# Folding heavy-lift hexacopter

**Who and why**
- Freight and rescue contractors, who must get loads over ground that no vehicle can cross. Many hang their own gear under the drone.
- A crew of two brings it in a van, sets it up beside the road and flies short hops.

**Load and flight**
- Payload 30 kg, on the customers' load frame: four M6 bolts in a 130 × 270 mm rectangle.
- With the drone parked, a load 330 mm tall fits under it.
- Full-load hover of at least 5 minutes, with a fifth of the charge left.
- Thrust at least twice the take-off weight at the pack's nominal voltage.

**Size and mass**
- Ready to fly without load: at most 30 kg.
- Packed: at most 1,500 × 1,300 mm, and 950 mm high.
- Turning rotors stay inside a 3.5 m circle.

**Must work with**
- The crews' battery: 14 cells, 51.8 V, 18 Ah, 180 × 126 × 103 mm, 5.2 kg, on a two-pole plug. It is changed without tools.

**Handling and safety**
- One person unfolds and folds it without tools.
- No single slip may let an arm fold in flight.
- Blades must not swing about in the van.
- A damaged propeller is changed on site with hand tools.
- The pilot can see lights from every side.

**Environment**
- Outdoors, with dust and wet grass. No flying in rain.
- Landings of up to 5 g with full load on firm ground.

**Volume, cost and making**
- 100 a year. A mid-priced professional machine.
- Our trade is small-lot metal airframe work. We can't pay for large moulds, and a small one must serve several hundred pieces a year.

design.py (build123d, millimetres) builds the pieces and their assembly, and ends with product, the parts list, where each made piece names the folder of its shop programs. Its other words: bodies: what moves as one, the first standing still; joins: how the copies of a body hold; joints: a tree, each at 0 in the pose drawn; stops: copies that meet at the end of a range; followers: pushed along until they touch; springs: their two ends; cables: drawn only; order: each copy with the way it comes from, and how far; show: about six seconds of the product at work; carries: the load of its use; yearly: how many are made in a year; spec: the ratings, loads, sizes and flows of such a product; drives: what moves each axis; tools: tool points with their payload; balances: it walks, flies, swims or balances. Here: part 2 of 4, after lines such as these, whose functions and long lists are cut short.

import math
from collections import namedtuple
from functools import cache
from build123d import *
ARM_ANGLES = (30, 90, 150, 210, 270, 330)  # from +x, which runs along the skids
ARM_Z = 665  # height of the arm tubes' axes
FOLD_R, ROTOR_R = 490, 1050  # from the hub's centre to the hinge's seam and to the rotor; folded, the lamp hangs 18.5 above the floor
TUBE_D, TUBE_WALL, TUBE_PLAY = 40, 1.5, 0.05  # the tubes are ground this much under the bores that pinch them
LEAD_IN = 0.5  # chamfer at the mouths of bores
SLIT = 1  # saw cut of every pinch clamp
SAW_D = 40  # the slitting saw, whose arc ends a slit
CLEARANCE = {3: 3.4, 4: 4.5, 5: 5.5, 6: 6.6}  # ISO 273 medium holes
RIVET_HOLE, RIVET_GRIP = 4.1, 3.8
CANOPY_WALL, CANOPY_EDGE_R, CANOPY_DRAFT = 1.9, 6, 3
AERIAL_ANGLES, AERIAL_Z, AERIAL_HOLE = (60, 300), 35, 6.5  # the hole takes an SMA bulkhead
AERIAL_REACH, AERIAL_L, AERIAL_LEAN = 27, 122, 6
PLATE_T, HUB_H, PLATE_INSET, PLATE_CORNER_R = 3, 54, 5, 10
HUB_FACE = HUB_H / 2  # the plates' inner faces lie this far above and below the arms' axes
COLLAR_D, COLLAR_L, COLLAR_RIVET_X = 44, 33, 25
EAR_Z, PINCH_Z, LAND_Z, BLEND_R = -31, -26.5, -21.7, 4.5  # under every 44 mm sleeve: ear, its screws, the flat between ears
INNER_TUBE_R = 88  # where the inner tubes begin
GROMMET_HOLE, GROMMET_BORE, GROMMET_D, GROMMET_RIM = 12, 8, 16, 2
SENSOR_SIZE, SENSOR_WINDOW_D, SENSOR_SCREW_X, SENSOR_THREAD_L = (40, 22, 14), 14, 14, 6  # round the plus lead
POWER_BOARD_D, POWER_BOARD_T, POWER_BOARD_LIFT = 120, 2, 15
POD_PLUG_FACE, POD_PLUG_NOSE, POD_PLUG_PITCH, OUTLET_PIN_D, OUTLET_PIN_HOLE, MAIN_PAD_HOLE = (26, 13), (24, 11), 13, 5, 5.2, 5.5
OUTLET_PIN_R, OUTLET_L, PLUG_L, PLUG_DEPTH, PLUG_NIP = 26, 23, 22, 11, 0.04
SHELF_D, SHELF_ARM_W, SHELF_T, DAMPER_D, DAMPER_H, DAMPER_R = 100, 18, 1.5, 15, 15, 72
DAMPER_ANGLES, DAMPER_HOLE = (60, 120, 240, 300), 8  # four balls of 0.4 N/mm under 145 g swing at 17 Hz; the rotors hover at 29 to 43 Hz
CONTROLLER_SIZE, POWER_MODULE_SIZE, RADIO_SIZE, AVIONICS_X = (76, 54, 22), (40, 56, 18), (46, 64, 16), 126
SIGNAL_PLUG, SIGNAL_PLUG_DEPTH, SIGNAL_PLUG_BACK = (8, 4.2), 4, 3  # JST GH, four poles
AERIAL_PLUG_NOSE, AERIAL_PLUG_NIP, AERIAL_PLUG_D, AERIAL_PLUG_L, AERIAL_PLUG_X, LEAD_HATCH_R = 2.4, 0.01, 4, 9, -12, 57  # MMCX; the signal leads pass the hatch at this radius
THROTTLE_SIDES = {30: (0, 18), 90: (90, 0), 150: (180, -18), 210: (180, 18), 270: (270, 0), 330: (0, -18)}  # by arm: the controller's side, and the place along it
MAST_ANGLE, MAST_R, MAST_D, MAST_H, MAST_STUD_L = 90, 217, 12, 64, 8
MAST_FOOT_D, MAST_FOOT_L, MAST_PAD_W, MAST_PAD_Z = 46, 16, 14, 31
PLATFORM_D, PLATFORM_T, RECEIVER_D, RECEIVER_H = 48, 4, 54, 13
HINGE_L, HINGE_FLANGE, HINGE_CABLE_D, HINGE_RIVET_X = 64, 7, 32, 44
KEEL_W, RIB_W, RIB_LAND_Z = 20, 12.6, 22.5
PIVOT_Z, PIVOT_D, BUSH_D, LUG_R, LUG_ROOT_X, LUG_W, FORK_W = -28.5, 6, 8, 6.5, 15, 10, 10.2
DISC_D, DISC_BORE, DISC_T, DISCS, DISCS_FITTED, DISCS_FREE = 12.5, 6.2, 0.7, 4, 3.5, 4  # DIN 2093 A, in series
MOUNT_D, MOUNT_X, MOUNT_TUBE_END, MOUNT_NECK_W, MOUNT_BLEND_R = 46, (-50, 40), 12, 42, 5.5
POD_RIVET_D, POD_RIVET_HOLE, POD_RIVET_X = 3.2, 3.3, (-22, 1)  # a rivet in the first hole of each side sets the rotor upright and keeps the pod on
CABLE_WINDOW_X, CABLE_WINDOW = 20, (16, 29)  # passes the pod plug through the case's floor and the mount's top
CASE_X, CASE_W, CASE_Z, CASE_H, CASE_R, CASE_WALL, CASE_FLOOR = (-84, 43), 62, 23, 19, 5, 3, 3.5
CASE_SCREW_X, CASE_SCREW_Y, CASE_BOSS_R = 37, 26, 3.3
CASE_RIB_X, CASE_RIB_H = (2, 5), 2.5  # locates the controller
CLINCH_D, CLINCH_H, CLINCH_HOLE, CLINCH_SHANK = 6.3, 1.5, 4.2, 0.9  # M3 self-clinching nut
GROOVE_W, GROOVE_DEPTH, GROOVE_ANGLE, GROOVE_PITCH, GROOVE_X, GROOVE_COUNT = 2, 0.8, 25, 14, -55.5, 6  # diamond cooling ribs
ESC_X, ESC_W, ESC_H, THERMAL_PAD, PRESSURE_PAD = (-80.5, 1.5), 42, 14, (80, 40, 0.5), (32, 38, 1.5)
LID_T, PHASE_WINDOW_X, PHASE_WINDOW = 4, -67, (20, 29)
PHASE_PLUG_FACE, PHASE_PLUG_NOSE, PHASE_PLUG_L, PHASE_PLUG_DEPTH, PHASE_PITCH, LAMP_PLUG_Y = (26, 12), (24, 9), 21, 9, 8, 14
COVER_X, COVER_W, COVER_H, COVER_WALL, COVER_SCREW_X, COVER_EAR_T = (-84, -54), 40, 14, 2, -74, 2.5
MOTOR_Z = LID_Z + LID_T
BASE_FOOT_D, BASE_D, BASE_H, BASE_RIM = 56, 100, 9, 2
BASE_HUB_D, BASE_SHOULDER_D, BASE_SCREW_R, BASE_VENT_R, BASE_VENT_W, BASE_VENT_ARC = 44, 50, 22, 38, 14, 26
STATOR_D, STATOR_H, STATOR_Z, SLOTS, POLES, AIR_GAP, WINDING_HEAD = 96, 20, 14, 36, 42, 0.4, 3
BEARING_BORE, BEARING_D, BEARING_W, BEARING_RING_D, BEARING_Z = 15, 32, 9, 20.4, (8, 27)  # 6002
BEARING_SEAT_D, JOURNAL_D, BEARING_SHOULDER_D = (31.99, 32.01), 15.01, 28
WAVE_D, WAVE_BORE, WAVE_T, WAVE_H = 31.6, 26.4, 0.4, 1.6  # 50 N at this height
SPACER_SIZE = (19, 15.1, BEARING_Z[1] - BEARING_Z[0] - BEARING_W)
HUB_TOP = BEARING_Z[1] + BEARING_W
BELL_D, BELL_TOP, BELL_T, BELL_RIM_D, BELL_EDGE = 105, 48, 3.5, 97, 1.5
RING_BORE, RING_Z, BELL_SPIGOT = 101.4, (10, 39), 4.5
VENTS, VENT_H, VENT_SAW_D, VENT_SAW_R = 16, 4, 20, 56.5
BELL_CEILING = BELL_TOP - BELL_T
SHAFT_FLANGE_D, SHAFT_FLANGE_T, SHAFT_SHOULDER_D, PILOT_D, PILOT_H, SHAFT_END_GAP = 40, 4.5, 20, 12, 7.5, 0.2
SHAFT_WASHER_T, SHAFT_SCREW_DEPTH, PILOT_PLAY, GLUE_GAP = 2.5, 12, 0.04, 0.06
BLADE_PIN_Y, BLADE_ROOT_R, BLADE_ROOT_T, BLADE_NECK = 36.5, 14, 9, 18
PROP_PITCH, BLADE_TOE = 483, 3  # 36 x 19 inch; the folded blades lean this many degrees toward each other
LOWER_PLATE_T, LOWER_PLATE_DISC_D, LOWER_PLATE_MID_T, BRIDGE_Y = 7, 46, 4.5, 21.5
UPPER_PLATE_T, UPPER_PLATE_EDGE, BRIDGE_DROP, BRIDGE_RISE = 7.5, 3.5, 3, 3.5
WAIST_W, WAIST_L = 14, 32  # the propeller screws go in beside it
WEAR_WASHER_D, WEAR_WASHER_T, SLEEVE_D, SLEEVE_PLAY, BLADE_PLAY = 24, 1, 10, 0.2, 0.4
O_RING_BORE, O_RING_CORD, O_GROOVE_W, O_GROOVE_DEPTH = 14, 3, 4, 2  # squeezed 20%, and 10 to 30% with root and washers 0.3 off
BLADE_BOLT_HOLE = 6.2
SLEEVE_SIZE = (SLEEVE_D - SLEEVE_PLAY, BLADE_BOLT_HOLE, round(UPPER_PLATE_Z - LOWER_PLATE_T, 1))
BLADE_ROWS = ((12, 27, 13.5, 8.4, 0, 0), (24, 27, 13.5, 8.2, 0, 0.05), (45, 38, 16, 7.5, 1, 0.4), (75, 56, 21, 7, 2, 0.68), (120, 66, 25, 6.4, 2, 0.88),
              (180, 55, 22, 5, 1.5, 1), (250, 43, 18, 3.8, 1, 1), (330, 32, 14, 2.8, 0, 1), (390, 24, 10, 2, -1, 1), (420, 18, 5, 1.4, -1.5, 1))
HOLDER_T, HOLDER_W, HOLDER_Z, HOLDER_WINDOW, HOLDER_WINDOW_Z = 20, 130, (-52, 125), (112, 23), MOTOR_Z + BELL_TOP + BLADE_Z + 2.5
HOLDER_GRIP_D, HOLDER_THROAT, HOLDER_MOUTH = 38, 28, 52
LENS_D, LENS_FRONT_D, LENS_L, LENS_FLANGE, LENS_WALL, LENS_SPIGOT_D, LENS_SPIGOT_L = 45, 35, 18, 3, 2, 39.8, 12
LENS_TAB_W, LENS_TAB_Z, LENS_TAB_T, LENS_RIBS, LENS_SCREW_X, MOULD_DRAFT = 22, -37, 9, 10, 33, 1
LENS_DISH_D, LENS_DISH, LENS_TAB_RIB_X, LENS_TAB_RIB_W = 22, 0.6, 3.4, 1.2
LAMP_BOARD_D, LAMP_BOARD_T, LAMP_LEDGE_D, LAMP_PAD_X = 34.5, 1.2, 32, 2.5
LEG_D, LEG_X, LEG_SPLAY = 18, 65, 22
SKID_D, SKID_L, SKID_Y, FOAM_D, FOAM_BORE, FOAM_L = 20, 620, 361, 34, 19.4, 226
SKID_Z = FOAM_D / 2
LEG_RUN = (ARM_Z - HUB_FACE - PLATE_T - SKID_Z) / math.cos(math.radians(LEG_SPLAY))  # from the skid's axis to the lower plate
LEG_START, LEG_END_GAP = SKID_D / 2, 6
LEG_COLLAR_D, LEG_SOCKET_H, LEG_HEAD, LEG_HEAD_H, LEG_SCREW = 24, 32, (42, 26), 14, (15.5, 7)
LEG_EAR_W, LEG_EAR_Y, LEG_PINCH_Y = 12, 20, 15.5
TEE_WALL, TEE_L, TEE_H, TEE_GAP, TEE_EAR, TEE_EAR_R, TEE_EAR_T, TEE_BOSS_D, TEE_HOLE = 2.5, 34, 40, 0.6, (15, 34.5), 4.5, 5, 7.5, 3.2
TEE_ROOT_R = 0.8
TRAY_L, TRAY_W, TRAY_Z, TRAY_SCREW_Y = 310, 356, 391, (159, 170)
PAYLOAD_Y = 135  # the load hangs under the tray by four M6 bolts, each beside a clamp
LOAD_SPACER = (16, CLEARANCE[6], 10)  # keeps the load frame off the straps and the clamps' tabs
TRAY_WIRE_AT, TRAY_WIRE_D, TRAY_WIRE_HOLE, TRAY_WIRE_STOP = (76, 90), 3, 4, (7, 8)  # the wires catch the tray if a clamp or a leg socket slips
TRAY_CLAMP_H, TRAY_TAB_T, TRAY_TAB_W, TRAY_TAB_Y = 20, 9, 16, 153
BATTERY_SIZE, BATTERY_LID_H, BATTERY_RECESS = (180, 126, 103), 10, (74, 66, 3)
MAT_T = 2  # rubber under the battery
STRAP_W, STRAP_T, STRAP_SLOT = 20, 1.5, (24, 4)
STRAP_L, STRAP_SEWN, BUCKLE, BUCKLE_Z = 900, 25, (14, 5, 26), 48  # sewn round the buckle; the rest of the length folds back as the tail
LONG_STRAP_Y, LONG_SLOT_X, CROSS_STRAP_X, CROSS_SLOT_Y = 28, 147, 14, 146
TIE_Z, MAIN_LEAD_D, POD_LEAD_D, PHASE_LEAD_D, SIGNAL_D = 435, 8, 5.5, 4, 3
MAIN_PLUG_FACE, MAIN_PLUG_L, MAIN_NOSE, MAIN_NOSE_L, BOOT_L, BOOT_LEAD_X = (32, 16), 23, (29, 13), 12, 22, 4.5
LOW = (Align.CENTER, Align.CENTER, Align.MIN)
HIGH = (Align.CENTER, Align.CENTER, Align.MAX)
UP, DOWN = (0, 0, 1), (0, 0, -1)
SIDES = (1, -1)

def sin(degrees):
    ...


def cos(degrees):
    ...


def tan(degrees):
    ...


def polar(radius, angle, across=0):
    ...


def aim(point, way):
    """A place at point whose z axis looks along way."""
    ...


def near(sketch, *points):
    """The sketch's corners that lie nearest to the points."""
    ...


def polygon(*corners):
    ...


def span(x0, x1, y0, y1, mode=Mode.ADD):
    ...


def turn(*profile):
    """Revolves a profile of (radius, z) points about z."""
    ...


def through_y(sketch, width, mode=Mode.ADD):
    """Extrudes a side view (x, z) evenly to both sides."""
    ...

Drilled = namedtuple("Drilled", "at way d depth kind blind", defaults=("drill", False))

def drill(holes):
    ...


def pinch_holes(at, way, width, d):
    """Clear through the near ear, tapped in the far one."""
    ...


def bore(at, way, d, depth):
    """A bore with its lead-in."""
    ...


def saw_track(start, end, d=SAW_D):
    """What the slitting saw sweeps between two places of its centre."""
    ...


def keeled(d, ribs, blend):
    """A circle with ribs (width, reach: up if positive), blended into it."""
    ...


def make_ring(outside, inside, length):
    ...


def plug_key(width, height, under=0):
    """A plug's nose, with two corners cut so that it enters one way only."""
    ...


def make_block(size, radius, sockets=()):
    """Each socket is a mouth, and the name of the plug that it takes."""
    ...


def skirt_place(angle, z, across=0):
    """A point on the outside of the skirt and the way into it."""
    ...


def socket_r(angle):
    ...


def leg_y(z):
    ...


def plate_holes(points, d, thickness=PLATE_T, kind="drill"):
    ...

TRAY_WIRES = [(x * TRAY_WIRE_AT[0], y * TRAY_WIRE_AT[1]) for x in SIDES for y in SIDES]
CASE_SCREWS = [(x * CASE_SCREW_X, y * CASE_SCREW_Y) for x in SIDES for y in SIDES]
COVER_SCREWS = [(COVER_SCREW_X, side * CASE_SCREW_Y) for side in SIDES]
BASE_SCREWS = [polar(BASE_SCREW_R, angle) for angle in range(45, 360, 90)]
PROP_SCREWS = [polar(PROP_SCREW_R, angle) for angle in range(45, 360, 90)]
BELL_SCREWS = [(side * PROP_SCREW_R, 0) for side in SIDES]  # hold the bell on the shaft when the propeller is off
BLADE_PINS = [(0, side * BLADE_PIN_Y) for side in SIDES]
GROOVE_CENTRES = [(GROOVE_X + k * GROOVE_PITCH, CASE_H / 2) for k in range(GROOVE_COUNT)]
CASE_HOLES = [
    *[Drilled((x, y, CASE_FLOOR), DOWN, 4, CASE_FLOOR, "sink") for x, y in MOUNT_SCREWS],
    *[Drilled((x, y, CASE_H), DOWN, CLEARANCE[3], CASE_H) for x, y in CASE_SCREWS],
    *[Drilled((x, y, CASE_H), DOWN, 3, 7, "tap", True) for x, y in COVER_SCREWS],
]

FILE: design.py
LID_HOLES = [
    *[Drilled((x, y, 0), UP, 4, LID_T, "sink") for x, y in BASE_SCREWS],
    *[Drilled((x, y, 0), UP, CLINCH_HOLE, LID_T) for x, y in CASE_SCREWS],
    *[Drilled((x, y, 0), UP, CLEARANCE[3], LID_T) for x, y in COVER_SCREWS],
]


def case_outline(inset, radius):
    with BuildSketch() as outline:
        with Locations((sum(CASE_X) / 2, 0)):
            RectangleRounded(CASE_X[1] - CASE_X[0] - 2 * inset, CASE_W - 2 * inset, radius)
    return outline.sketch


def case_room():
    """The pocket, which keeps clear of the screws: it is narrower beyond the outermost ones and passes round the middle ones."""
    wide, narrow = CASE_W / 2 - CASE_WALL, CASE_SCREW_Y - CASE_BOSS_R
    bays = ((COVER_SCREW_X + CASE_BOSS_R, -CASE_SCREW_X - CASE_BOSS_R), (-CASE_SCREW_X + CASE_BOSS_R, CASE_SCREW_X - CASE_BOSS_R))
    with BuildSketch() as room:
        with Locations((sum(CASE_X) / 2, 0)):
            RectangleRounded(CASE_X[1] - CASE_X[0] - 2 * CASE_WALL, 2 * narrow, BLEND_R)
        for x0, x1 in bays:
            with Locations(((x0 + x1) / 2, 0)):
                RectangleRounded(x1 - x0, 2 * wide, BLEND_R)
    return room.sketch


def make_controller_case():
    with BuildPart() as case:
        extrude(case_outline(0, CASE_R), CASE_H)
        extrude(Plane.XY.offset(CASE_FLOOR + CASE_RIB_H) * case_room(), CASE_H, mode=Mode.SUBTRACT)
        with BuildSketch(Plane.XY.offset(CASE_FLOOR)):
            for x0, x1 in ((CASE_X[0], CASE_RIB_X[0]), (CASE_RIB_X[1], CASE_X[1])):
                with Locations(((x0 + x1) / 2, 0)):
                    RectangleRounded(x1 - x0, CASE_W - 2 * CASE_WALL, BLEND_R)
            add(case_room(), mode=Mode.INTERSECT)
        extrude(amount=CASE_RIB_H, mode=Mode.SUBTRACT)
        with BuildSketch():
            with Locations((CABLE_WINDOW_X, 0)):
                RectangleRounded(*CABLE_WINDOW, BLEND_R)
        extrude(amount=CASE_FLOOR, mode=Mode.SUBTRACT)
        for slant in SIDES:
            with Locations(*[(x, side * CASE_W / 2, z) for x, z in GROOVE_CENTRES for side in SIDES]):
                Box(4 * CASE_H, 2 * GROOVE_DEPTH, GROOVE_W, rotation=(0, slant * GROOVE_ANGLE, 0), mode=Mode.SUBTRACT)
        drill(CASE_HOLES)
    return case.part


def make_controller_lid():
    with BuildPart() as lid:
        with BuildSketch():
            add(case_outline(0, CASE_R))
            with Locations((PHASE_WINDOW_X, 0)):
                RectangleRounded(*PHASE_WINDOW, BLEND_R, mode=Mode.SUBTRACT)
        extrude(amount=LID_T)
        drill(LID_HOLES)
    return lid.part


def make_pad(length, width, thickness):
    with BuildPart() as pad:
        with BuildSketch():
            RectangleRounded(length, width, 3)
        extrude(amount=thickness)
    return pad.part


def make_pressure_pad():
    return make_pad(*PRESSURE_PAD)


def cover_side(inset):
    """The hood falls toward the motor, where it is open for the phase leads."""
    back, front = COVER_X[0] + inset, COVER_X[1] + inset
    with BuildSketch() as side:
        Polygon((back, 0), (front, 0), (front, COVER_H - 5 - 1.4 * inset), (COVER_X[1] - 12 - inset / 4, COVER_H - inset), (back + 1, COVER_H - inset), align=None)
    return side.sketch


def make_phase_cover():
    with BuildPart() as cover:
        through_y(cover_side(0), COVER_W)
        fillet([edge for edge in cover.edges() if edge.center().Z > 1 and edge.center().X < COVER_X[1] - 1], COVER_WALL)
        with BuildSketch():
            with Locations((COVER_SCREW_X, 0)):
                SlotCenterToCenter(2 * CASE_SCREW_Y, 2 * CASE_BOSS_R, rotation=90)
        extrude(amount=COVER_EAR_T)
        through_y(cover_side(COVER_WALL), COVER_W - 2 * COVER_WALL, Mode.SUBTRACT)
        drill(plate_holes(COVER_SCREWS, CLEARANCE[3], COVER_EAR_T))
    return cover.part


BASE_VENT_ANGLES = range(0, 360, 60)
BASE_HOLES = [Drilled((x, y, 0), UP, 4, 7.5, "tap", True) for x, y in BASE_SCREWS]


def make_motor_base():
    land, hub = BEARING_SHOULDER_D / 2, BASE_HUB_D / 2
    with BuildPart() as base:
        turn((land, 0), (BASE_FOOT_D / 2, 0), (BASE_D / 2, BASE_H - BASE_RIM), (BASE_D / 2, BASE_H), (BASE_SHOULDER_D / 2, BASE_H), (BASE_SHOULDER_D / 2, STATOR_Z),
             (hub, STATOR_Z), (hub, HUB_TOP - LEAD_IN), (hub - LEAD_IN, HUB_TOP), (land, HUB_TOP))
        bore((0, 0, 0), UP, BEARING_SEAT_D[0], BEARING_Z[0] + BEARING_W)
        bore((0, 0, HUB_TOP), DOWN, BEARING_SEAT_D[1], BEARING_W + WAVE_H)
        with BuildSketch():
            for angle in BASE_VENT_ANGLES:
                SlotArc(Edge.make_circle(BASE_VENT_R, start_angle=angle - BASE_VENT_ARC / 2, end_angle=angle + BASE_VENT_ARC / 2), BASE_VENT_W)
        extrude(amount=BASE_H, mode=Mode.SUBTRACT)
        drill(BASE_HOLES)
    return base.part


BELL_HOLES = [Drilled((x, y, BELL_TOP), DOWN, CLEARANCE[4], BELL_T) for x, y in PROP_SCREWS] + [Drilled((x, y, BELL_TOP), DOWN, 3, BELL_T, "sink") for x, y in BELL_SCREWS]
SHAFT_HOLES = [Drilled((x, y, BELL_CEILING), DOWN, d, SHAFT_FLANGE_T, "tap") for d, points in ((4, PROP_SCREWS), (3, BELL_SCREWS)) for x, y in points]
SHAFT_END = BEARING_Z[0] + SHAFT_END_GAP
SHAFT_END_HOLE = Drilled((0, 0, SHAFT_END), UP, 5, SHAFT_SCREW_DEPTH, "tap", True)


def make_bell():
    """The slots round its rim pump air through the windings."""
    spigot, skirt = (RING_BORE - GLUE_GAP) / 2, RING_Z[1] - BELL_SPIGOT
    with BuildPart() as bell:
        turn((PILOT_D / 2, BELL_CEILING), (BELL_RIM_D / 2, BELL_CEILING), (BELL_RIM_D / 2, skirt), (spigot - LEAD_IN, skirt), (spigot, skirt + LEAD_IN), (spigot, RING_Z[1]),
             (BELL_D / 2, RING_Z[1]), (BELL_D / 2, BELL_TOP - BELL_EDGE), (BELL_D / 2 - BELL_EDGE, BELL_TOP), (PILOT_D / 2, BELL_TOP))
        with BuildSketch(Plane.XY.offset(BELL_CEILING)):
            with PolarLocations(VENT_SAW_R, VENTS):
                Circle(VENT_SAW_D / 2)
        extrude(amount=-VENT_H, mode=Mode.SUBTRACT)
        drill(BELL_HOLES)
    return bell.part


def make_rotor_ring():
    with BuildPart() as ring:
        turn((RING_BORE / 2, RING_Z[0]), (BELL_D / 2 - LEAD_IN, RING_Z[0]), (BELL_D / 2, RING_Z[0] + LEAD_IN), (BELL_D / 2, RING_Z[1]), (RING_BORE / 2, RING_Z[1]))
    return ring.part


def make_rotor_shaft():
    journal, shoulder, pilot = JOURNAL_D / 2, SHAFT_SHOULDER_D / 2, (PILOT_D - PILOT_PLAY) / 2
    under, top = BELL_CEILING - SHAFT_FLANGE_T, BELL_CEILING + PILOT_H
    with BuildPart() as shaft:
        turn((0, SHAFT_END), (journal - LEAD_IN, SHAFT_END), (journal, SHAFT_END + LEAD_IN), (journal, HUB_TOP), (shoulder, HUB_TOP), (shoulder, under), (SHAFT_FLANGE_D / 2, under),
             (SHAFT_FLANGE_D / 2, BELL_CEILING), (pilot, BELL_CEILING), (pilot, top - LEAD_IN), (pilot - LEAD_IN, top), (0, top))
        drill([*SHAFT_HOLES, SHAFT_END_HOLE])
    return shaft.part


def make_bearing_spacer():
    """Stands between the inner rings, so that the shaft screw clamps them without loading the balls."""
    return make_ring(*SPACER_SIZE)


def make_shaft_washer():
    return make_ring(SHAFT_SHOULDER_D, CLEARANCE[5], SHAFT_WASHER_T)


LOWER_CLAMP_HOLES = [
    *[Drilled((x, y, LOWER_PLATE_MID_T), DOWN, CLEARANCE[4], LOWER_PLATE_MID_T) for x, y in PROP_SCREWS],
    *[Drilled((x, y, LOWER_PLATE_T), DOWN, 6, LOWER_PLATE_T, "tap") for x, y in BLADE_PINS],
    Drilled((0, 0, LOWER_PLATE_MID_T), DOWN, PILOT_D, LOWER_PLATE_MID_T, "ream"),
]
UPPER_CLAMP_HOLES = [Drilled((x, y, 0), UP, BLADE_BOLT_HOLE, UPPER_PLATE_T) for x, y in BLADE_PINS]


def make_lower_blade_clamp():
    with BuildPart() as clamp:
        with BuildSketch() as plan:
            SlotCenterToCenter(2 * BLADE_PIN_Y, 2 * BLADE_ROOT_R, rotation=90)
            Circle(LOWER_PLATE_DISC_D / 2)
            fillet([corner for corner in plan.vertices() if abs(corner.X) > 1 and 1 < abs(corner.Y) < BRIDGE_Y], 8)
        extrude(amount=LOWER_PLATE_T)
        with Locations((0, 0, LOWER_PLATE_MID_T)):
            Box(2 * LOWER_PLATE_DISC_D, 2 * BRIDGE_Y, LOWER_PLATE_T, align=LOW, mode=Mode.SUBTRACT)
        drill(LOWER_CLAMP_HOLES)
    return clamp.part


def make_upper_blade_clamp():
    """The flanks under its bridge stop the blades. An O-ring in each groove presses on the upper washer and gives the blade its friction."""
    with BuildPart() as clamp:
        with BuildSketch():
            SlotCenterToCenter(2 * BLADE_PIN_Y, 2 * BLADE_ROOT_R, rotation=90)
        extrude(amount=UPPER_PLATE_T)
        chamfer(clamp.edges().group_by(Axis.Z)[-1], UPPER_PLATE_EDGE)
        Box(2 * BLADE_ROOT_R, 2 * BRIDGE_Y, BRIDGE_DROP, align=HIGH)
        with BuildSketch(Plane.YZ):
            with Locations((0, UPPER_PLATE_T)):
                Trapezoid(2 * BRIDGE_Y, BRIDGE_RISE, 45, align=(Align.CENTER, Align.MIN))
        extrude(amount=WAIST_W / 2, both=True)
        with BuildSketch():
            with Locations(*[(side * (WAIST_W + WAIST_L) / 2, 0) for side in SIDES]):
                RectangleRounded(WAIST_L, WAIST_L, BLEND_R)
        extrude(amount=UPPER_PLATE_T, both=True, mode=Mode.SUBTRACT)
        with BuildSketch():
            with Locations(*BLADE_PINS):
                Circle(O_RING_BORE / 2 + O_GROOVE_W)
                Circle(O_RING_BORE / 2, mode=Mode.SUBTRACT)
        extrude(amount=O_GROOVE_DEPTH, mode=Mode.SUBTRACT)
        drill(UPPER_CLAMP_HOLES)
    return clamp.part


def make_blade_sleeve():
    """The bolt is tightened on this, and the blade turns on it."""
    return make_ring(*SLEEVE_SIZE)


def make_wear_washer():
    return make_ring(WEAR_WASHER_D, SLEEVE_D, WEAR_WASHER_T)


# the neck of a blade meets the bridge this far beyond square to the clamp
BLADE_OVERRUN = math.degrees(math.acos(BLADE_ROOT_R / math.hypot(BLADE_ROOT_R, BLADE_PIN_Y - BRIDGE_Y)) - math.atan2(BLADE_ROOT_R, BLADE_PIN_Y - BRIDGE_Y))


def make_blade(spin):
    """Runs along x from its pin; for an anticlockwise rotor the leading edge is at +y."""
    stations, height = (0.02, 0.1, 0.3, 0.6, 0.85), (0.3, 0.72, 1, 0.78, 0.4)
    with BuildPart() as blade:
        for x, chord, lead, thick, rise, share in BLADE_ROWS:
            twist = share * math.degrees(math.atan(PROP_PITCH / (2 * math.pi * (x + BLADE_PIN_Y))))
            camber = 0.5 * share

            def point(along, up):
                y, z = polar(lead - along * chord, twist, up * thick / 2)
                return spin * y, z + rise + BLADE_ROOT_T / 2

            with BuildSketch(Plane.YZ.offset(x)):
                with BuildLine():
                    Spline(point(1, 0.12), *[point(a, (1 + camber) * h) for a, h in zip(stations[::-1], height[::-1])], point(0, 0),
                           *[point(a, (camber - 1) * h) for a, h in zip(stations, height)], point(1, -0.12))
                    Line(point(1, -0.12), point(1, 0.12))
                make_face()
        loft()
        with BuildSketch():
            Circle(BLADE_ROOT_R)
            span(0, BLADE_NECK, -BLADE_ROOT_R, BLADE_ROOT_R)
            Circle(SLEEVE_D / 2, mode=Mode.SUBTRACT)
        extrude(amount=BLADE_ROOT_T)
    return blade.part


def make_blade_holder():
    """Foam, pushed sideways onto the tube; y is up."""
    half, (bottom, top) = HOLDER_W / 2, HOLDER_Z
    jaws = [(-half, HOLDER_MOUTH / 2 + 6), (-half + 22, -HOLDER_MOUTH / 2)]
    corners = [(-half + 34, bottom), (half - 14, bottom), (half + 2, 18), (half - 1, top), (-half + 1, top)]
    with BuildPart() as holder:
        with BuildSketch() as outline:
            Polygon(*corners, jaws[0], (-TUBE_D / 4, HOLDER_THROAT / 2), (-TUBE_D / 4, -HOLDER_THROAT / 2), jaws[1], align=None)
            fillet(near(outline, *corners, *jaws), 11)
            Circle(HOLDER_GRIP_D / 2, mode=Mode.SUBTRACT)
            with Locations((0, HOLDER_WINDOW_Z)):
                RectangleRounded(*HOLDER_WINDOW, 5, mode=Mode.SUBTRACT)
        extrude(amount=HOLDER_T)
    return holder.part


LENS_HOLES = [Drilled((side * LENS_SPIGOT_D / 2, 0, LENS_SCREW_X - MOUNT_X[1]), (-side, 0, 0), 3.1, 3) for side in SIDES]
LAMP_BOARD_Z = LENS_FLANGE - 1 - LAMP_BOARD_T


def lens_room():
    """The hollow of the lens, with the ledge for the lamp board, and those between the ribs of its tab."""
    mouth, ledge, ceiling = LENS_SPIGOT_D / 2 - LENS_WALL, LAMP_BOARD_Z + LAMP_BOARD_T, LENS_L - LENS_WALL
    with BuildPart() as room:
        turn((0, -LENS_SPIGOT_L), (mouth, -LENS_SPIGOT_L), (mouth - (LENS_SPIGOT_L + ledge) * tan(MOULD_DRAFT), ledge), (LAMP_LEDGE_D / 2, ledge),
             (LENS_FRONT_D / 2 - LENS_WALL - 0.5, ceiling), (LENS_DISH_D / 2 + 2 * LENS_DISH, ceiling), (LENS_DISH_D / 2 + LENS_DISH, ceiling - LENS_DISH), (0, ceiling - LENS_DISH))
        with BuildSketch():
            span(LENS_WALL - LENS_TAB_W / 2, LENS_TAB_W / 2 - LENS_WALL, LENS_TAB_Z + LENS_WALL, -LENS_D / 2)
            with Locations(*[(side * LENS_TAB_RIB_X, 0) for side in SIDES]):
                Rectangle(LENS_TAB_RIB_W, -2 * LENS_TAB_Z, mode=Mode.SUBTRACT)
        extrude(amount=LENS_TAB_T - LENS_WALL, taper=MOULD_DRAFT)
    return room.part


def lens_blank():
    spigot, shoulder = LENS_SPIGOT_D / 2, LENS_D / 2 - LENS_FLANGE * tan(MOULD_DRAFT)
    with BuildPart() as lens:
        turn((0, -LENS_SPIGOT_L), (spigot - LENS_SPIGOT_L * tan(0.6), -LENS_SPIGOT_L), (spigot, 0), (LENS_D / 2, 0), (shoulder, LENS_FLANGE), (spigot - 0.5, LENS_FLANGE + 1),
             (LENS_FRONT_D / 2, LENS_L - 1), (LENS_FRONT_D / 2 - 1.5, LENS_L), (LENS_DISH_D / 2 + LENS_DISH, LENS_L), (LENS_DISH_D / 2, LENS_L - LENS_DISH), (0, LENS_L - LENS_DISH))
        with BuildSketch():
            span(-LENS_TAB_W / 2, LENS_TAB_W / 2, LENS_TAB_Z, -LENS_D / 2 + 2)
        extrude(amount=LENS_TAB_T, taper=MOULD_DRAFT)
        with BuildSketch(Plane.XY.offset(LENS_FLANGE - 1)):
            with PolarLocations(spigot - 1, LENS_RIBS):
                Rectangle(4, LENS_WALL)
        extrude(amount=LENS_L - LENS_FLANGE - 3, taper=2)
        add(lens_room(), mode=Mode.SUBTRACT)
    return lens.part


def make_lens():
    with BuildPart() as lens:
        add(lens_blank())
        drill(LENS_HOLES)
    return lens.part


def make_lamp_board():
    with BuildPart() as board:
        Cylinder(LAMP_BOARD_D / 2, LAMP_BOARD_T, align=LOW)
    return board.part


# ================================================================ undercarriage
# Fittings on a leg have z up the leg and y outward; LEVEL turns the aircraft's level axes into theirs.
LEVEL = Rot(-LEG_SPLAY, 0, 0)


def on_level(x, y, z):
    return tuple((LEVEL * Pos(x, y, z)).position)


LEG_SOCKET_SLIT = ((LEG_D / 2 - 2 + SAW_D / 2, -LEG_END_GAP), (LEG_D / 2 - 2 + SAW_D / 2, -LEG_SOCKET_H - SAW_D / 2 - 5))
LEG_PINCH_Z = (-LEG_SOCKET_H + 5, -LEG_SOCKET_H + 12)
LEG_SOCKET_HOLES = [
    *[Drilled(on_level(u * LEG_SCREW[0], v * LEG_SCREW[1], 0), on_level(*DOWN), 4, 8.2, "tap", True) for u in SIDES for v in SIDES],
    *[hole for z in LEG_PINCH_Z for hole in pinch_holes((LEG_EAR_W / 2, LEG_PINCH_Y, z), (-1, 0, 0), LEG_EAR_W, 3)],
]


def make_leg_socket():
    """The origin is where the leg's axis meets the lower plate."""
    with BuildPart() as socket:
        with BuildSketch(Plane.XY.offset(-LEG_HEAD_H)) as head:
            RectangleRounded(*LEG_HEAD, 4)
            span(-LEG_EAR_W / 2, LEG_EAR_W / 2, 0, LEG_EAR_Y)
            fillet(near(head, *[(side * LEG_EAR_W / 2, LEG_HEAD[1] / 2) for side in SIDES]), BLEND_R)
        extrude(amount=2 * LEG_HEAD_H)
        extrude(Plane.XY.offset(-LEG_SOCKET_H) * keeled(LEG_COLLAR_D, [(LEG_EAR_W, LEG_EAR_Y)], BLEND_R), LEG_SOCKET_H + LEG_HEAD_H)
        split(bisect_by=Plane(LEVEL), keep=Keep.BOTTOM)
        bore((0, 0, -LEG_SOCKET_H), UP, LEG_D, LEG_SOCKET_H - LEG_END_GAP)
        extrude(Plane.YZ * saw_track(*LEG_SOCKET_SLIT), SLIT / 2, both=True, mode=Mode.SUBTRACT)
        drill(LEG_SOCKET_HOLES)
    return socket.part


TRAY_CLAMP_Z = TRAY_Z - PLATE_T - TRAY_TAB_T / 2
TRAY_CLAMP_Y = leg_y(TRAY_CLAMP_Z)
TRAY_CLAMP_SLIT = ((LEG_SOCKET_SLIT[0][0], -SAW_D), (LEG_SOCKET_SLIT[0][0], SAW_D))
TRAY_CLAMP_HOLES = [
    *[Drilled(on_level(0, y - TRAY_CLAMP_Y, TRAY_TAB_T / 2), on_level(*DOWN), 4, TRAY_TAB_T, "tap") for y in TRAY_SCREW_Y],
    *pinch_holes((LEG_EAR_W / 2, LEG_PINCH_Y, 0), (-1, 0, 0), LEG_EAR_W, 3),
]


def tray_clamp_side():
    """Seen along x: the ring is square to the leg, the tab lies level."""
    root = -LEG_COLLAR_D / 2 - 3
    tab = [on_level(0, y, z)[1:] for y, z in ((root - 6, TRAY_TAB_T / 2), (TRAY_TAB_Y - TRAY_CLAMP_Y, TRAY_TAB_T / 2), (TRAY_TAB_Y - TRAY_CLAMP_Y, -TRAY_TAB_T / 2), (root - 14, -TRAY_TAB_T / 2))]
    with BuildSketch() as side:
        Polygon((LEG_EAR_Y, -TRAY_CLAMP_H / 2), (LEG_EAR_Y, TRAY_CLAMP_H / 2), (root + 3, TRAY_CLAMP_H / 2), *tab, (root + 2, -TRAY_CLAMP_H / 2), align=None)
        fillet(near(side, (root + 3, TRAY_CLAMP_H / 2), tab[3]), 6)
    return side.sketch


def make_tray_clamp():
    with BuildPart() as clamp:
        extrude(keeled(LEG_COLLAR_D, [(LEG_EAR_W, LEG_EAR_Y), (TRAY_TAB_W, -80)], BLEND_R), 40, both=True)
        extrude(Plane.YZ * tray_clamp_side(), LEG_COLLAR_D, both=True, mode=Mode.INTERSECT)
        bore((0, 0, -TRAY_CLAMP_H / 2), UP, LEG_D, 2 * TRAY_CLAMP_H)
        extrude(Plane.YZ * saw_track(*TRAY_CLAMP_SLIT), SLIT / 2, both=True, mode=Mode.SUBTRACT)
        drill(TRAY_CLAMP_HOLES)
    return clamp.part


TEE_SCREWS = [(side * TEE_EAR[0], TEE_EAR[1]) for side in SIDES]
TEE_BOSS_TOP = SKID_D / 2 + TEE_WALL + 0.2


def tee_room():
    """What the mould's core forms: the seats of skid and leg."""
    with BuildPart() as room:
        Cylinder(LEG_D / 2, TEE_H + 5, rotation=(-90, 0, 0), align=LOW)
        Cylinder(SKID_D / 2, TEE_L + 10, rotation=(0, 90, 0))
    return room.part


def tee_body():
    with BuildPart() as body:
        Cylinder(SKID_D / 2 + TEE_WALL, TEE_L + 2, rotation=(0, 90, 0))
        Cylinder(LEG_D / 2 + TEE_WALL, TEE_H + 1, rotation=(-90, 0, 0), align=LOW)
        with BuildSketch(Plane.XY.offset(TEE_GAP / 2)):
            span(-TEE_L / 2, TEE_L / 2, -SKID_D, TEE_H)
        extrude(amount=SKID_D, taper=MOULD_DRAFT, mode=Mode.INTERSECT)
        with BuildSketch(Plane.XY.offset(TEE_GAP / 2)):
            with Locations((0, TEE_EAR[1])):
                SlotCenterToCenter(2 * TEE_EAR[0], 2 * TEE_EAR_R)
        extrude(amount=TEE_EAR_T, taper=MOULD_DRAFT)
        fillet([edge for edge in body.edges(Select.NEW) if edge.center().Z > TEE_GAP], TEE_ROOT_R)
        with BuildSketch(Plane.XY.offset(TEE_GAP / 2)):
            Circle(TEE_BOSS_D / 2)
        extrude(amount=TEE_BOSS_TOP - TEE_GAP / 2, taper=MOULD_DRAFT)
    return body.part


def make_tee_half():
    """The skid runs along x and the leg, which stands on it, along y; two of these close on z = 0, pinch the leg and are screwed through the skid."""
    with BuildPart() as half:
        add(tee_body())
        add(tee_room(), mode=Mode.SUBTRACT)
        drill(plate_holes([*TEE_SCREWS, (0, 0)], TEE_HOLE, TEE_BOSS_TOP))
    return half.part


def make_skid_sleeve():
    return make_ring(FOAM_D, FOAM_BORE, FOAM_L)


TRAY_SCREWS = [(x * LEG_X, side * y) for side in SIDES for x in SIDES for y in TRAY_SCREW_Y]
PAYLOAD_BOLTS = [(x * LEG_X, y * PAYLOAD_Y) for x in SIDES for y in SIDES]
TRAY_HOLES = plate_holes(TRAY_SCREWS, CLEARANCE[4]) + plate_holes(PAYLOAD_BOLTS, CLEARANCE[6]) + plate_holes(TRAY_WIRES, TRAY_WIRE_HOLE)
LONG_SLOTS = [(x * LONG_SLOT_X, y * LONG_STRAP_Y) for x in SIDES for y in SIDES]
CROSS_SLOTS = [(x * CROSS_STRAP_X, y * CROSS_SLOT_Y) for x in SIDES for y in SIDES]


def make_tray():
    with BuildPart() as tray:
        with BuildSketch():
            RectangleRounded(TRAY_L, TRAY_W, 4)
            with Locations(*LONG_SLOTS):
                SlotOverall(*STRAP_SLOT, rotation=90, mode=Mode.SUBTRACT)
            with Locations(*CROSS_SLOTS):
                SlotOverall(*STRAP_SLOT, mode=Mode.SUBTRACT)
        extrude(amount=PLATE_T)
        drill(TRAY_HOLES)
    return tray.part


def make_load_spacer():
    return make_ring(*LOAD_SPACER)


def make_battery_mat():
    """Keeps the pack from sliding and from chafing on the tray."""
    with BuildPart() as mat:
        with BuildSketch():
            RectangleRounded(*BATTERY_SIZE[:2], 4)
        extrude(amount=MAT_T)
    return mat.part


# ================================================================ bought parts
def hex_socket(z, across, depth):
    with BuildSketch(Plane.XY.offset(z)) as socket:
        RegularPolygon(across / 2, 6, major_radius=False)
    extrude(socket.sketch, -depth, mode=Mode.SUBTRACT)


def make_screw(standard, d, length):
    head = {"ISO4762": {3: 5.5, 4: 7, 5: 8.5, 6: 10}, "ISO7380": {3: 5.7, 4: 7.6}, "ISO10642": {3: 6.72, 4: 8.96}}[standard][d] / 2
    top = {"ISO4762": d, "ISO7380": 0.55 * d, "ISO10642": 0}[standard]
    shape = {
        "ISO4762": [(d / 2, 0), (head, 0), (head, 0.9 * top), (0.9 * head, top)],
        "ISO7380": [(d / 2, 0), (head, 0), (head, 0.15 * top), (0.82 * head, 0.62 * top), (0.52 * head, top)],
        "ISO10642": [(d / 2, d / 2 - head), (head, 0)],
    }[standard]
    with BuildPart() as screw:
        turn((0, -length), (0.38 * d, -length), (d / 2, 0.12 * d - length), *shape, (0, top))
        hex_socket(top, 0.8 * d if standard == "ISO4762" else 0.63 * d, 0.4 * d)
    return screw.part


def make_lock_nut(d):
    across, hexagon, height = {3: (5.5, 2.4, 4), 4: (7, 3.2, 5), 5: (8, 4.7, 6.2)}[d]
    with BuildPart() as nut:
        with BuildSketch():
            RegularPolygon(across / 2, 6, major_radius=False)
        extrude(amount=hexagon)
        Cylinder(0.47 * across, height, align=LOW)
        Cylinder(d / 2, height, align=LOW, mode=Mode.SUBTRACT)
    return nut.part

def make_dowel(d, length):
    with BuildPart() as dowel:
        Cylinder(d / 2, length, align=LOW)
        chamfer(dowel.edges().filter_by(GeomType.CIRCLE), d / 10)
    return dowel.part


def make_pivot_screw():
    """ISO 7379, 6 x 20; the end of its shoulder is at z = 0."""
    with BuildPart() as screw:
        turn((0, -9.5), (2, -9.5), (2.5, -9), (2.5, -2.4), (1.93, -2.4), (1.93, 0), (PIVOT_D / 2 - 0.01, 0), (PIVOT_D / 2 - 0.01, KEEL_W), (5, KEEL_W), (5, KEEL_W + 4.1), (4.6, KEEL_W + 4.5), (0, KEEL_W + 4.5))
        hex_socket(KEEL_W + 4.5, 3, 2.4)
    return screw.part


def make_rivet(d=4, grip=RIVET_GRIP):
    """A blind rivet as set."""
    tail = [(0, -d), (0.55 * d, -d), (0.72 * d, -0.4 * d), (0.67 * d, 0), (d / 2, 0)]
    head = [(0.5, 0), (1.05, 0), (1.05, 0.15), (0.67, 0.35), (0.3, 0.42), (0.3, 0.12), (0, 0.12)]
    with BuildPart() as rivet:
        turn(*[(r, z - grip) for r, z in tail], *[(r * d, z * d) for r, z in head])
    return rivet.part


def make_clinch_nut():
    with BuildPart() as nut:
        turn((1.5, -CLINCH_SHANK), (CLINCH_HOLE / 2, -CLINCH_SHANK), (CLINCH_HOLE / 2, 0), (CLINCH_D / 2, 0), (CLINCH_D / 2, CLINCH_H), (1.5, CLINCH_H))
    return nut.part


def make_disc_springs():
    """The stack as fitted; its end discs bear with their outer edges."""
    inside, outside, pitch, land = DISC_BORE / 2, DISC_D / 2, DISCS_FITTED / DISCS, 0.3
    pairs = [2 * pitch * k for k in range(DISCS // 2)]
    rim = [point for z in pairs for point in ((outside, z + DISC_T), (inside + land, z + pitch), (outside, z + 2 * pitch - DISC_T))]
    hole = [point for z in pairs for point in ((outside - land, z), (inside, z + pitch - DISC_T), (inside, z + pitch + DISC_T))]
    with BuildPart() as stack:
        turn((outside, 0), *rim, (outside, DISCS_FITTED), (outside - land, DISCS_FITTED), *hole[::-1])
    return stack.part


def make_wave_washer():
    """Three waves, at its working height."""
    wave = (WAVE_H - WAVE_T) / 2
    edges = [Edge.make_spline([(*polar(d / 2, angle), wave + wave * cos(3 * angle)) for angle in range(0, 360, 10)], periodic=True) for d in (WAVE_BORE, WAVE_D)]
    with BuildPart() as washer:
        extrude(Face.make_surface_from_curves(*edges), WAVE_T, dir=UP)
    return washer.part


def make_grommet():
    """The panel's outer face is at z = 0; the barb snaps in behind it."""
    inside, groove, rim, barb, tip = GROMMET_BORE / 2, GROMMET_HOLE / 2, GROMMET_D / 2, 0.6, -PLATE_T - GROMMET_RIM
    with BuildPart() as grommet:
        turn((inside, tip), (groove - barb, tip), (groove + barb, -PLATE_T), (groove, -PLATE_T), (groove, 0), (rim, 0), (rim - 1, GROMMET_RIM), (inside + 0.5, GROMMET_RIM), (inside, 1))
    return grommet.part


def make_o_ring():
    with BuildPart() as ring:
        Torus((O_RING_BORE + O_RING_CORD) / 2, O_RING_CORD / 2)
    return ring.part


def make_standoff():
    with BuildPart() as standoff:
        with BuildSketch():
            RegularPolygon(2.75, 6, major_radius=False)
            Circle(1.5, mode=Mode.SUBTRACT)
        extrude(amount=POWER_BOARD_LIFT)
    return standoff.part


def make_damper():
    """A hollow ball with a neck at each end, which snaps into the plate and into the shelf."""
    neck, rim, bore_r, barb, tip = DAMPER_HOLE / 2, DAMPER_HOLE / 2 + 1.5, DAMPER_HOLE / 2 - 1.5, 0.7, 2
    low, high = -PLATE_T, DAMPER_H + SHELF_T
    with BuildPart() as damper:
        with BuildSketch(Plane.XZ):
            with BuildLine():
                Polyline((bore_r, 1), (bore_r, low - tip), (neck - barb, low - tip), (neck + barb, low), (neck, low), (neck, 0), (rim, 0))
                ThreePointArc((rim, 0), (DAMPER_D / 2, DAMPER_H / 2), (rim, DAMPER_H))
                Polyline((rim, DAMPER_H), (neck, DAMPER_H), (neck, high), (neck + barb, high), (neck - barb, high + tip), (bore_r, high + tip), (bore_r, DAMPER_H - 1))
                ThreePointArc((bore_r, DAMPER_H - 1), (DAMPER_D / 2 - 1.2, DAMPER_H / 2), (bore_r, 1))
            make_face()
        revolve(axis=Axis.Z)
    return damper.part


INNER_TUBE_L = FOLD_R - HINGE_FLANGE - INNER_TUBE_R
OUTER_TUBE_L = ROTOR_R + MOUNT_TUBE_END - FOLD_R - HINGE_FLANGE
LEG_L = LEG_RUN - LEG_END_GAP - LEG_START


def make_arm_tube(start, end, holes):
    """Lies along x between two distances from the hub's centre."""
    with BuildPart() as tube:
        with BuildSketch(Plane.YZ.offset(start)):
            Circle((TUBE_D - TUBE_PLAY) / 2)
            Circle(TUBE_D / 2 - TUBE_WALL, mode=Mode.SUBTRACT)
        extrude(amount=end - start)
        drill(holes)
    return tube.part


def make_inner_tube(angle):
    return make_arm_tube(INNER_TUBE_R, FOLD_R - HINGE_FLANGE, [Drilled((socket_r(angle) + COLLAR_RIVET_X, 0, TUBE_D / 2), DOWN, RIVET_HOLE, 3),
                                                               Drilled((FOLD_R - HINGE_RIVET_X, TUBE_D / 2, 0), (0, -1, 0), RIVET_HOLE, 3)])


def make_outer_tube():
    pod_holes = [Drilled((ROTOR_R + POD_RIVET_X[0], side * TUBE_D / 2, 0), (0, -side, 0), POD_RIVET_HOLE, 3) for side in SIDES]
    return make_arm_tube(FOLD_R + HINGE_FLANGE, ROTOR_R + MOUNT_TUBE_END, [Drilled((FOLD_R + HINGE_RIVET_X, TUBE_D / 2, 0), (0, -1, 0), RIVET_HOLE, 3), *pod_holes])


def make_skid():
    """Lies along x; the tees' screws cross it along y."""
    with BuildPart() as skid:
        with BuildSketch(Plane.YZ):
            Circle(SKID_D / 2)
            Circle(SKID_D / 2 - TUBE_WALL, mode=Mode.SUBTRACT)
        extrude(amount=SKID_L / 2, both=True)
        drill([Drilled((side * LEG_X, SKID_D / 2, 0), (0, -1, 0), TEE_HOLE, SKID_D) for side in SIDES])
    return skid.part


def make_skid_plug():
    """The tube's end is at z = 0; the ribs are drawn as they lie in the tube."""
    rib = (SKID_D + PLUG_NIP) / 2 - TUBE_WALL
    ribs = [point for z in (-9.5, -7, -4.5) for point in ((rib - 1.2, z), (rib, z), (rib, z + 1), (rib - 1.2, z + 1))]
    with BuildPart() as plug:
        turn((0, 0), (rib - 2.4, 0), (rib - 2.4, -11), (rib - 1.2, -11), *ribs, (rib - 1.2, 0), (SKID_D / 2, 0), (SKID_D / 2, 2), (SKID_D / 2 - 1, 3), (0, 3))
    return plug.part


YOKE_R, COIL_R, TOOTH_W = 35, (35.5, 46), 3.2


def make_stator_core():
    with BuildPart() as core:
        with BuildSketch(Plane.XY.offset(STATOR_Z)):
            Circle(STATOR_D / 2)
            Circle(STATOR_D / 2 - 1.5, mode=Mode.SUBTRACT)
            with PolarLocations(STATOR_D / 2, SLOTS, 180 / SLOTS):
                Rectangle(5, 2, mode=Mode.SUBTRACT)
            with PolarLocations((YOKE_R + STATOR_D / 2) / 2 - 1, SLOTS):
                Rectangle(STATOR_D / 2 - YOKE_R, TOOTH_W)
            Circle(YOKE_R)
            with PolarLocations((YOKE_R + BASE_HUB_D / 2) / 2, 12):
                Circle(3.5, mode=Mode.SUBTRACT)
            Circle((BASE_HUB_D + GLUE_GAP) / 2, mode=Mode.SUBTRACT)
        extrude(amount=STATOR_H)
    return core.part


def make_stator_winding():
    middle, length = sum(COIL_R) / 2, COIL_R[1] - COIL_R[0]
    with BuildPart() as winding:
        with Locations((0, 0, STATOR_Z + STATOR_H / 2)):
            with PolarLocations(middle, SLOTS):
                Box(length, 6, STATOR_H + 2 * WINDING_HEAD)
                Box(length, TOOTH_W, STATOR_H, mode=Mode.SUBTRACT)
        with BuildSketch(Plane.XY.offset(STATOR_Z - WINDING_HEAD)):  # the links between the coils
            Circle(COIL_R[0] + 2)
            Circle(COIL_R[0] - 2, mode=Mode.SUBTRACT)
        extrude(amount=2)
    return winding.part


def make_magnets():
    with BuildPart() as magnets:
        with BuildSketch(Plane.XY.offset(STATOR_Z)):
            Circle((RING_BORE - GLUE_GAP) / 2)
            Circle(STATOR_D / 2 + AIR_GAP, mode=Mode.SUBTRACT)
            with PolarLocations(STATOR_D / 2 + AIR_GAP, POLES):
                Rectangle(3.4, 1, mode=Mode.SUBTRACT)
        extrude(amount=STATOR_H)
    return magnets.part


def make_outlet():
    """A socket for a board, its pins at x = 0 and its mouth toward +x."""
    middle, back = POD_PLUG_FACE[1] / 2, OUTLET_PIN_D - 1
    with BuildPart() as outlet:
        with BuildSketch(Plane.YZ.offset(back)):
            with Locations((0, middle)):
                RectangleRounded(*POD_PLUG_FACE, 2)
        extrude(amount=OUTLET_L - back)
        with BuildSketch(Plane.YZ.offset(OUTLET_L)):
            with Locations((0, middle)):
                add(plug_key(*POD_PLUG_NOSE, PLUG_NIP))
        extrude(amount=-PLUG_DEPTH, mode=Mode.SUBTRACT)
        with Locations(*[(0, side * POD_PLUG_PITCH / 2, 0) for side in SIDES]):
            with Locations((0, 0, -POWER_BOARD_T - 1)):
                Cylinder(OUTLET_PIN_D / 2, POWER_BOARD_T + 1 + middle + OUTLET_PIN_D / 2, align=LOW)
            with Locations((OUTLET_PIN_D / 2, 0, middle)):
                Box(OUTLET_PIN_D, back, back)
    return outlet.part


def make_plug(face, nose, length, depth):
    """Its back is at z = 0 and its nose points to -z."""
    with BuildPart() as plug:
        with BuildSketch():
            RectangleRounded(*face, 2)
        extrude(amount=depth - length)
        extrude(plug_key(*nose), -length)
    return plug.part


def make_main_plug():
    """The aircraft's half of the battery connector; its leads enter at z = 0 and its shroud opens toward -z."""
    with BuildPart() as plug:
        with BuildSketch():
            RectangleRounded(*MAIN_PLUG_FACE, 3)
        extrude(amount=-MAIN_PLUG_L)
        extrude(Plane.XY.offset(-MAIN_PLUG_L) * plug_key(*MAIN_NOSE, PLUG_NIP), MAIN_NOSE_L, mode=Mode.SUBTRACT)
    return plug.part


def make_battery_plug():
    """The live half, whose contacts lie inside its nose."""
    with BuildPart() as plug:
        with BuildSketch():
            RectangleRounded(*MAIN_PLUG_FACE, 3)
        extrude(amount=MAIN_NOSE_L - MAIN_PLUG_L)
        extrude(plug_key(*MAIN_NOSE), -MAIN_PLUG_L)
    return plug.part


def make_plug_boot():
    with BuildPart() as boot:
        for z, size in ((0, [side - 2 for side in MAIN_PLUG_FACE]), (BOOT_L, (2 * BOOT_LEAD_X + MAIN_LEAD_D + 3, MAIN_LEAD_D + 2))):
            with BuildSketch(Plane.XY.offset(z)):
                RectangleRounded(*size, 3)
        loft()
        drill(plate_holes([(side * BOOT_LEAD_X, 0) for side in SIDES], MAIN_LEAD_D, BOOT_L))
    return boot.part


def socket(size, side, along):
    """The mouth of a socket, half-way up that side of a box which looks toward the angle `side`."""
    reach = size[side % 180 // 90] / 2
    return Plane(origin=(*polar(reach, side, along), size[2] / 2), x_dir=(*polar(1, side + 90), 0), z_dir=(*polar(1, side), 0))


SOCKETS = {
    "Flight controller": {to: socket(CONTROLLER_SIZE, *place) for to, place in
                          {**THROTTLE_SIDES, "Power module": (180, 0), "Radio": (0, 6), "Current sensor": (0, -6), "Satellite receiver": (90, -12)}.items()},
    "Power module": {"Flight controller": socket(POWER_MODULE_SIZE, 0, 12), "Power board": socket(POWER_MODULE_SIZE, 0, 0), "Radio": socket(POWER_MODULE_SIZE, 0, -12)},
    "Radio": {"Flight controller": socket(RADIO_SIZE, 180, -10), "Power module": socket(RADIO_SIZE, 180, 12)},
    "Current sensor": {"Flight controller": socket(SENSOR_SIZE, 180, 0)},
}
AERIAL_SOCKETS = [socket(RADIO_SIZE, 90, -AERIAL_PLUG_X), socket(RADIO_SIZE, 270, AERIAL_PLUG_X)]
ESC_SIZE = (ESC_X[1] - ESC_X[0], ESC_W, ESC_H)
LAMP_SOCKET = socket(ESC_SIZE, 0, LAMP_PLUG_Y)
PHASE_SOCKET = Plane((PHASE_WINDOW_X - sum(ESC_X) / 2, 0, ESC_H), x_dir=(0, 1, 0), z_dir=UP)


def plug_name(unit, to):
    """The plug on the lead that leaves a unit for another."""
    if to == "Power board":
        return "Feed plug"
    return "Supply plug" if {unit, to} == {"Power module", "Flight controller"} else "Signal plug"


def sockets_of(unit):
    return [(mouth, plug_name(unit, to)) for to, mouth in SOCKETS[unit].items()]


def make_radio():
    with BuildPart() as radio:
        add(make_block(RADIO_SIZE, 3, sockets_of("Radio")))
        with Locations(*AERIAL_SOCKETS):
            Cylinder((AERIAL_PLUG_NOSE - AERIAL_PLUG_NIP) / 2, SIGNAL_PLUG_DEPTH, align=HIGH, mode=Mode.SUBTRACT)
    return radio.part


def make_aerial_plug():
    """Its nose points to -z; z = 0 is the mouth of its socket."""
    with BuildPart() as plug:
        Cylinder(AERIAL_PLUG_D / 2, AERIAL_PLUG_L, align=LOW)
        Cylinder(AERIAL_PLUG_NOSE / 2, SIGNAL_PLUG_DEPTH, align=HIGH)
    return plug.part


def make_current_sensor():
    with BuildPart() as sensor:
        add(make_block(SENSOR_SIZE, 3, sockets_of("Current sensor")))
        drill([Drilled((0, 0, 0), UP, SENSOR_WINDOW_D, SENSOR_SIZE[2]), *[Drilled((side * SENSOR_SCREW_X, 0, 0), UP, 3, SENSOR_THREAD_L) for side in SIDES]])
    return sensor.part


def make_speed_controller():
    """It stands on its heat plate; the motor plugs into its top, the lamp into its front."""
    with BuildPart() as controller:
        add(make_block(ESC_SIZE, 3, [(LAMP_SOCKET, "Signal plug")]))
        extrude(PHASE_SOCKET * plug_key(*PHASE_PLUG_NOSE, PLUG_NIP), -PHASE_PLUG_DEPTH, mode=Mode.SUBTRACT)
    return controller.part


def make_battery():
    """A seam runs round under its lid; the balance lead leaves the recess in one end."""
    length, width, height = BATTERY_SIZE
    with BuildPart() as battery:
        add(make_block(BATTERY_SIZE, 4))
        with BuildSketch(Plane.XY.offset(height - BATTERY_LID_H)):
            Rectangle(length, width)
            RectangleRounded(length - 2, width - 2, 3, mode=Mode.SUBTRACT)
        extrude(amount=-1.5, mode=Mode.SUBTRACT)
        with BuildSketch(Plane.YZ.offset(-length / 2)):
            with Locations((0, (height - BATTERY_LID_H) / 2)):
                RectangleRounded(*BATTERY_RECESS[:2], 14)
        extrude(amount=BATTERY_RECESS[2], mode=Mode.SUBTRACT)
    return battery.part


def make_small_plug(nose, depth, back):
    """Its nose points to -z; z = 0 is the mouth of its socket."""
    with BuildPart() as plug:
        with BuildSketch():
            Rectangle(nose[0] + 1, nose[1] + 1)
        extrude(amount=back)
        extrude(plug_key(*nose), -depth)
    return plug.part


def make_receiver():
    r = RECEIVER_D / 2
    with BuildPart() as receiver:
        turn((0, 0), (r - 5, 0), (r, 5), (r, 7.5), (r - 3, 10), (r - 12, RECEIVER_H - 1), (0, RECEIVER_H))
    return receiver.part


def make_aerial():
    """An SMA bulkhead along z, the panel's outside at z = 0; the whip rises from its elbow toward +x."""
    with BuildPart() as aerial:
        turn((0, -7), (3.175, -7), (3.175, 0), (4.5, 0), (4.5, 9), (3.5, 9), (3.5, 13), (5, 13), (5, AERIAL_REACH + 5), (0, AERIAL_REACH + 5))
        whip = Plane((0, 0, AERIAL_REACH - 1), z_dir=(cos(AERIAL_LEAN), 0, sin(AERIAL_LEAN)))
        for z, d in ((0, 9.6), (AERIAL_L, 7)):
            with BuildSketch(whip.offset(z)):
                Circle(d / 2)
        loft()
    return aerial.part


def make_aerial_nut():
    with BuildPart() as nut:
        with BuildSketch():
            RegularPolygon(4, 6, major_radius=False, rotation=30)
            Circle(3.175, mode=Mode.SUBTRACT)
        extrude(amount=2)
    return nut.part


def make_tray_wire():
    """Hangs from the lower plate by its upper stop; the tray's underside is at z = 0."""
    rope, (d, length), top = TRAY_WIRE_D / 2, TRAY_WIRE_STOP, ARM_Z - HUB_FACE - TRAY_Z + PLATE_T
    with BuildPart() as wire:
        turn((0, -length), (d / 2, -length), (d / 2, 0), (rope, 0), (rope, top), (d / 2, top), (d / 2, top + length), (0, top + length))
    return wire.part


def make_strap(half_battery, slot, over, under):
    """A loop over the battery, through two slots and under the tray, whose top is at y = 0; it lies on so many layers of other straps.
    Its end passes the buckle and is folded back over the battery, where 150 or more of hook and loop hold it."""
    edge, top = slot - STRAP_SLOT[1] / 2, MAT_T + BATTERY_SIZE[2] + over * STRAP_T
    half = [(edge, -PLATE_T - under * STRAP_T), (edge, 0.5), (half_battery, top)]
    inside = [*half, *[(-x, y) for x, y in half[::-1]]]
    slope = math.degrees(math.atan2(top - half[1][1], edge - half_battery))
    tail = STRAP_L - STRAP_SEWN - math.pi * STRAP_T - sum(map(math.dist, inside, inside[1:] + inside[:1]))
    with BuildPart() as strap:
        with BuildSketch():
            Polygon(*inside, align=None)
            offset(amount=2 * STRAP_T)
            span(half_battery - tail + (top - BUCKLE_Z) / sin(slope), slot, BUCKLE_Z, 2 * top, Mode.INTERSECT)
            add(offset(polygon(*inside), STRAP_T, mode=Mode.PRIVATE))
            Polygon(*inside, align=None, mode=Mode.SUBTRACT)
        extrude(amount=STRAP_W / 2, both=True)
        with Locations(Location((half_battery + (top - BUCKLE_Z) / tan(slope) + STRAP_T, BUCKLE_Z, 0), -slope)):
            Box(*BUCKLE)
    return strap.part


TIE_LEADS = [polar(LEG_D / 2 + MAIN_LEAD_D / 2 + 0.3, angle) for angle in (-18, 18)]  # the main leads beside the leg


def make_cable_tie():
    with BuildPart() as tie:
        with BuildSketch() as bundle:
            Circle(LEG_D / 2)
            with Locations((TIE_LEADS[0][0], 0)):
                SlotCenterToCenter(2 * TIE_LEADS[1][1], MAIN_LEAD_D + 0.8, rotation=90)
            Polygon((0, -LEG_D / 2), (TIE_LEADS[0][0], TIE_LEADS[0][1] - MAIN_LEAD_D / 2 - 0.4), (TIE_LEADS[1][0], TIE_LEADS[1][1] + MAIN_LEAD_D / 2 + 0.4), (0, LEG_D / 2), align=None)
            inside = bundle.sketch
            offset(amount=1.3)
            add(inside, mode=Mode.SUBTRACT)
        extrude(amount=2.4, both=True)
        with Locations((0, -LEG_D / 2 - 3.3, 0)):
            Box(8, 5.6, 7.9)
    return tie.part


# ================================================================ places
UPRIGHT = Rot(90, 0, 0)  # stands a piece up that was drawn lying on its side
ALONG = Plane.YZ.location  # lays a piece's z along the arm
HUB = Pos(0, 0, ARM_Z)
HUB_TOP_Z, HUB_BOTTOM_Z = HUB_FACE + PLATE_T, -HUB_FACE - PLATE_T
BOARD_Z = -HUB_FACE + POWER_BOARD_LIFT
OUTLET_Z = BOARD_Z + POWER_BOARD_T + POD_PLUG_FACE[1] / 2
PLUG_BACK_R = OUTLET_PIN_R + OUTLET_L + PLUG_L - PLUG_DEPTH
SHELF_TOP_Z = HUB_TOP_Z + DAMPER_H + SHELF_T
END_ARMS, SIDE_ARMS = [a for a in ARM_ANGLES if a % 180 != 90], [a for a in ARM_ANGLES if a % 180 == 90]


def arm(angle):
    return HUB * Rot(0, 0, angle)


def root(angle):
    return arm(angle) * Pos(socket_r(angle), 0, 0)


def hinge(angle):
    return arm(angle) * Pos(FOLD_R, 0, 0)


def pod(angle):
    return arm(angle) * Pos(ROTOR_R, 0, 0)


def motor(angle):
    return pod(angle) * Pos(0, 0, MOTOR_Z)


def propeller(angle):
    return motor(angle) * Pos(0, 0, BELL_TOP)


def each(frame, *places, angles=ARM_ANGLES):
    return [frame(angle) * place for angle in angles for place in places]


def heads_up(points, z):
    return [Pos(x, y, z) for x, y in points]


def heads_down(points, z):
    return [aim((x, y, z), DOWN) for x, y in points]


def on_hub(places):
    return [HUB * place for place in places]


def across(x, y, z):
    """On the +y or -y side of an arm, looking away from it."""
    return aim((x, y, z), (0, math.copysign(1, y), 0))


def aerial_place(angle):
    point, way = skirt_place(angle, AERIAL_Z)
    return HUB * Plane(point, x_dir=(*polar(-sin(CANOPY_DRAFT), angle), cos(CANOPY_DRAFT)), z_dir=-Vector(way)).location


SKIDS = [Rot(0, 0, angle) * Pos(0, SKID_Y, SKID_Z) for angle in (0, 180)]
LEGS = [skid * Pos(x * LEG_X, 0, 0) * Rot(LEG_SPLAY, 0, 0) for skid in SKIDS for x in SIDES]
TRAY_CLAMP_RUN = (TRAY_CLAMP_Z - SKID_Z) / cos(LEG_SPLAY)
TIE = LEGS[3] * Pos(0, 0, (TIE_Z - SKID_Z) / cos(LEG_SPLAY)) * Rot(0, 0, 180)
MAST = arm(MAST_ANGLE) * Pos(MAST_R, 0, MAST_PAD_Z)
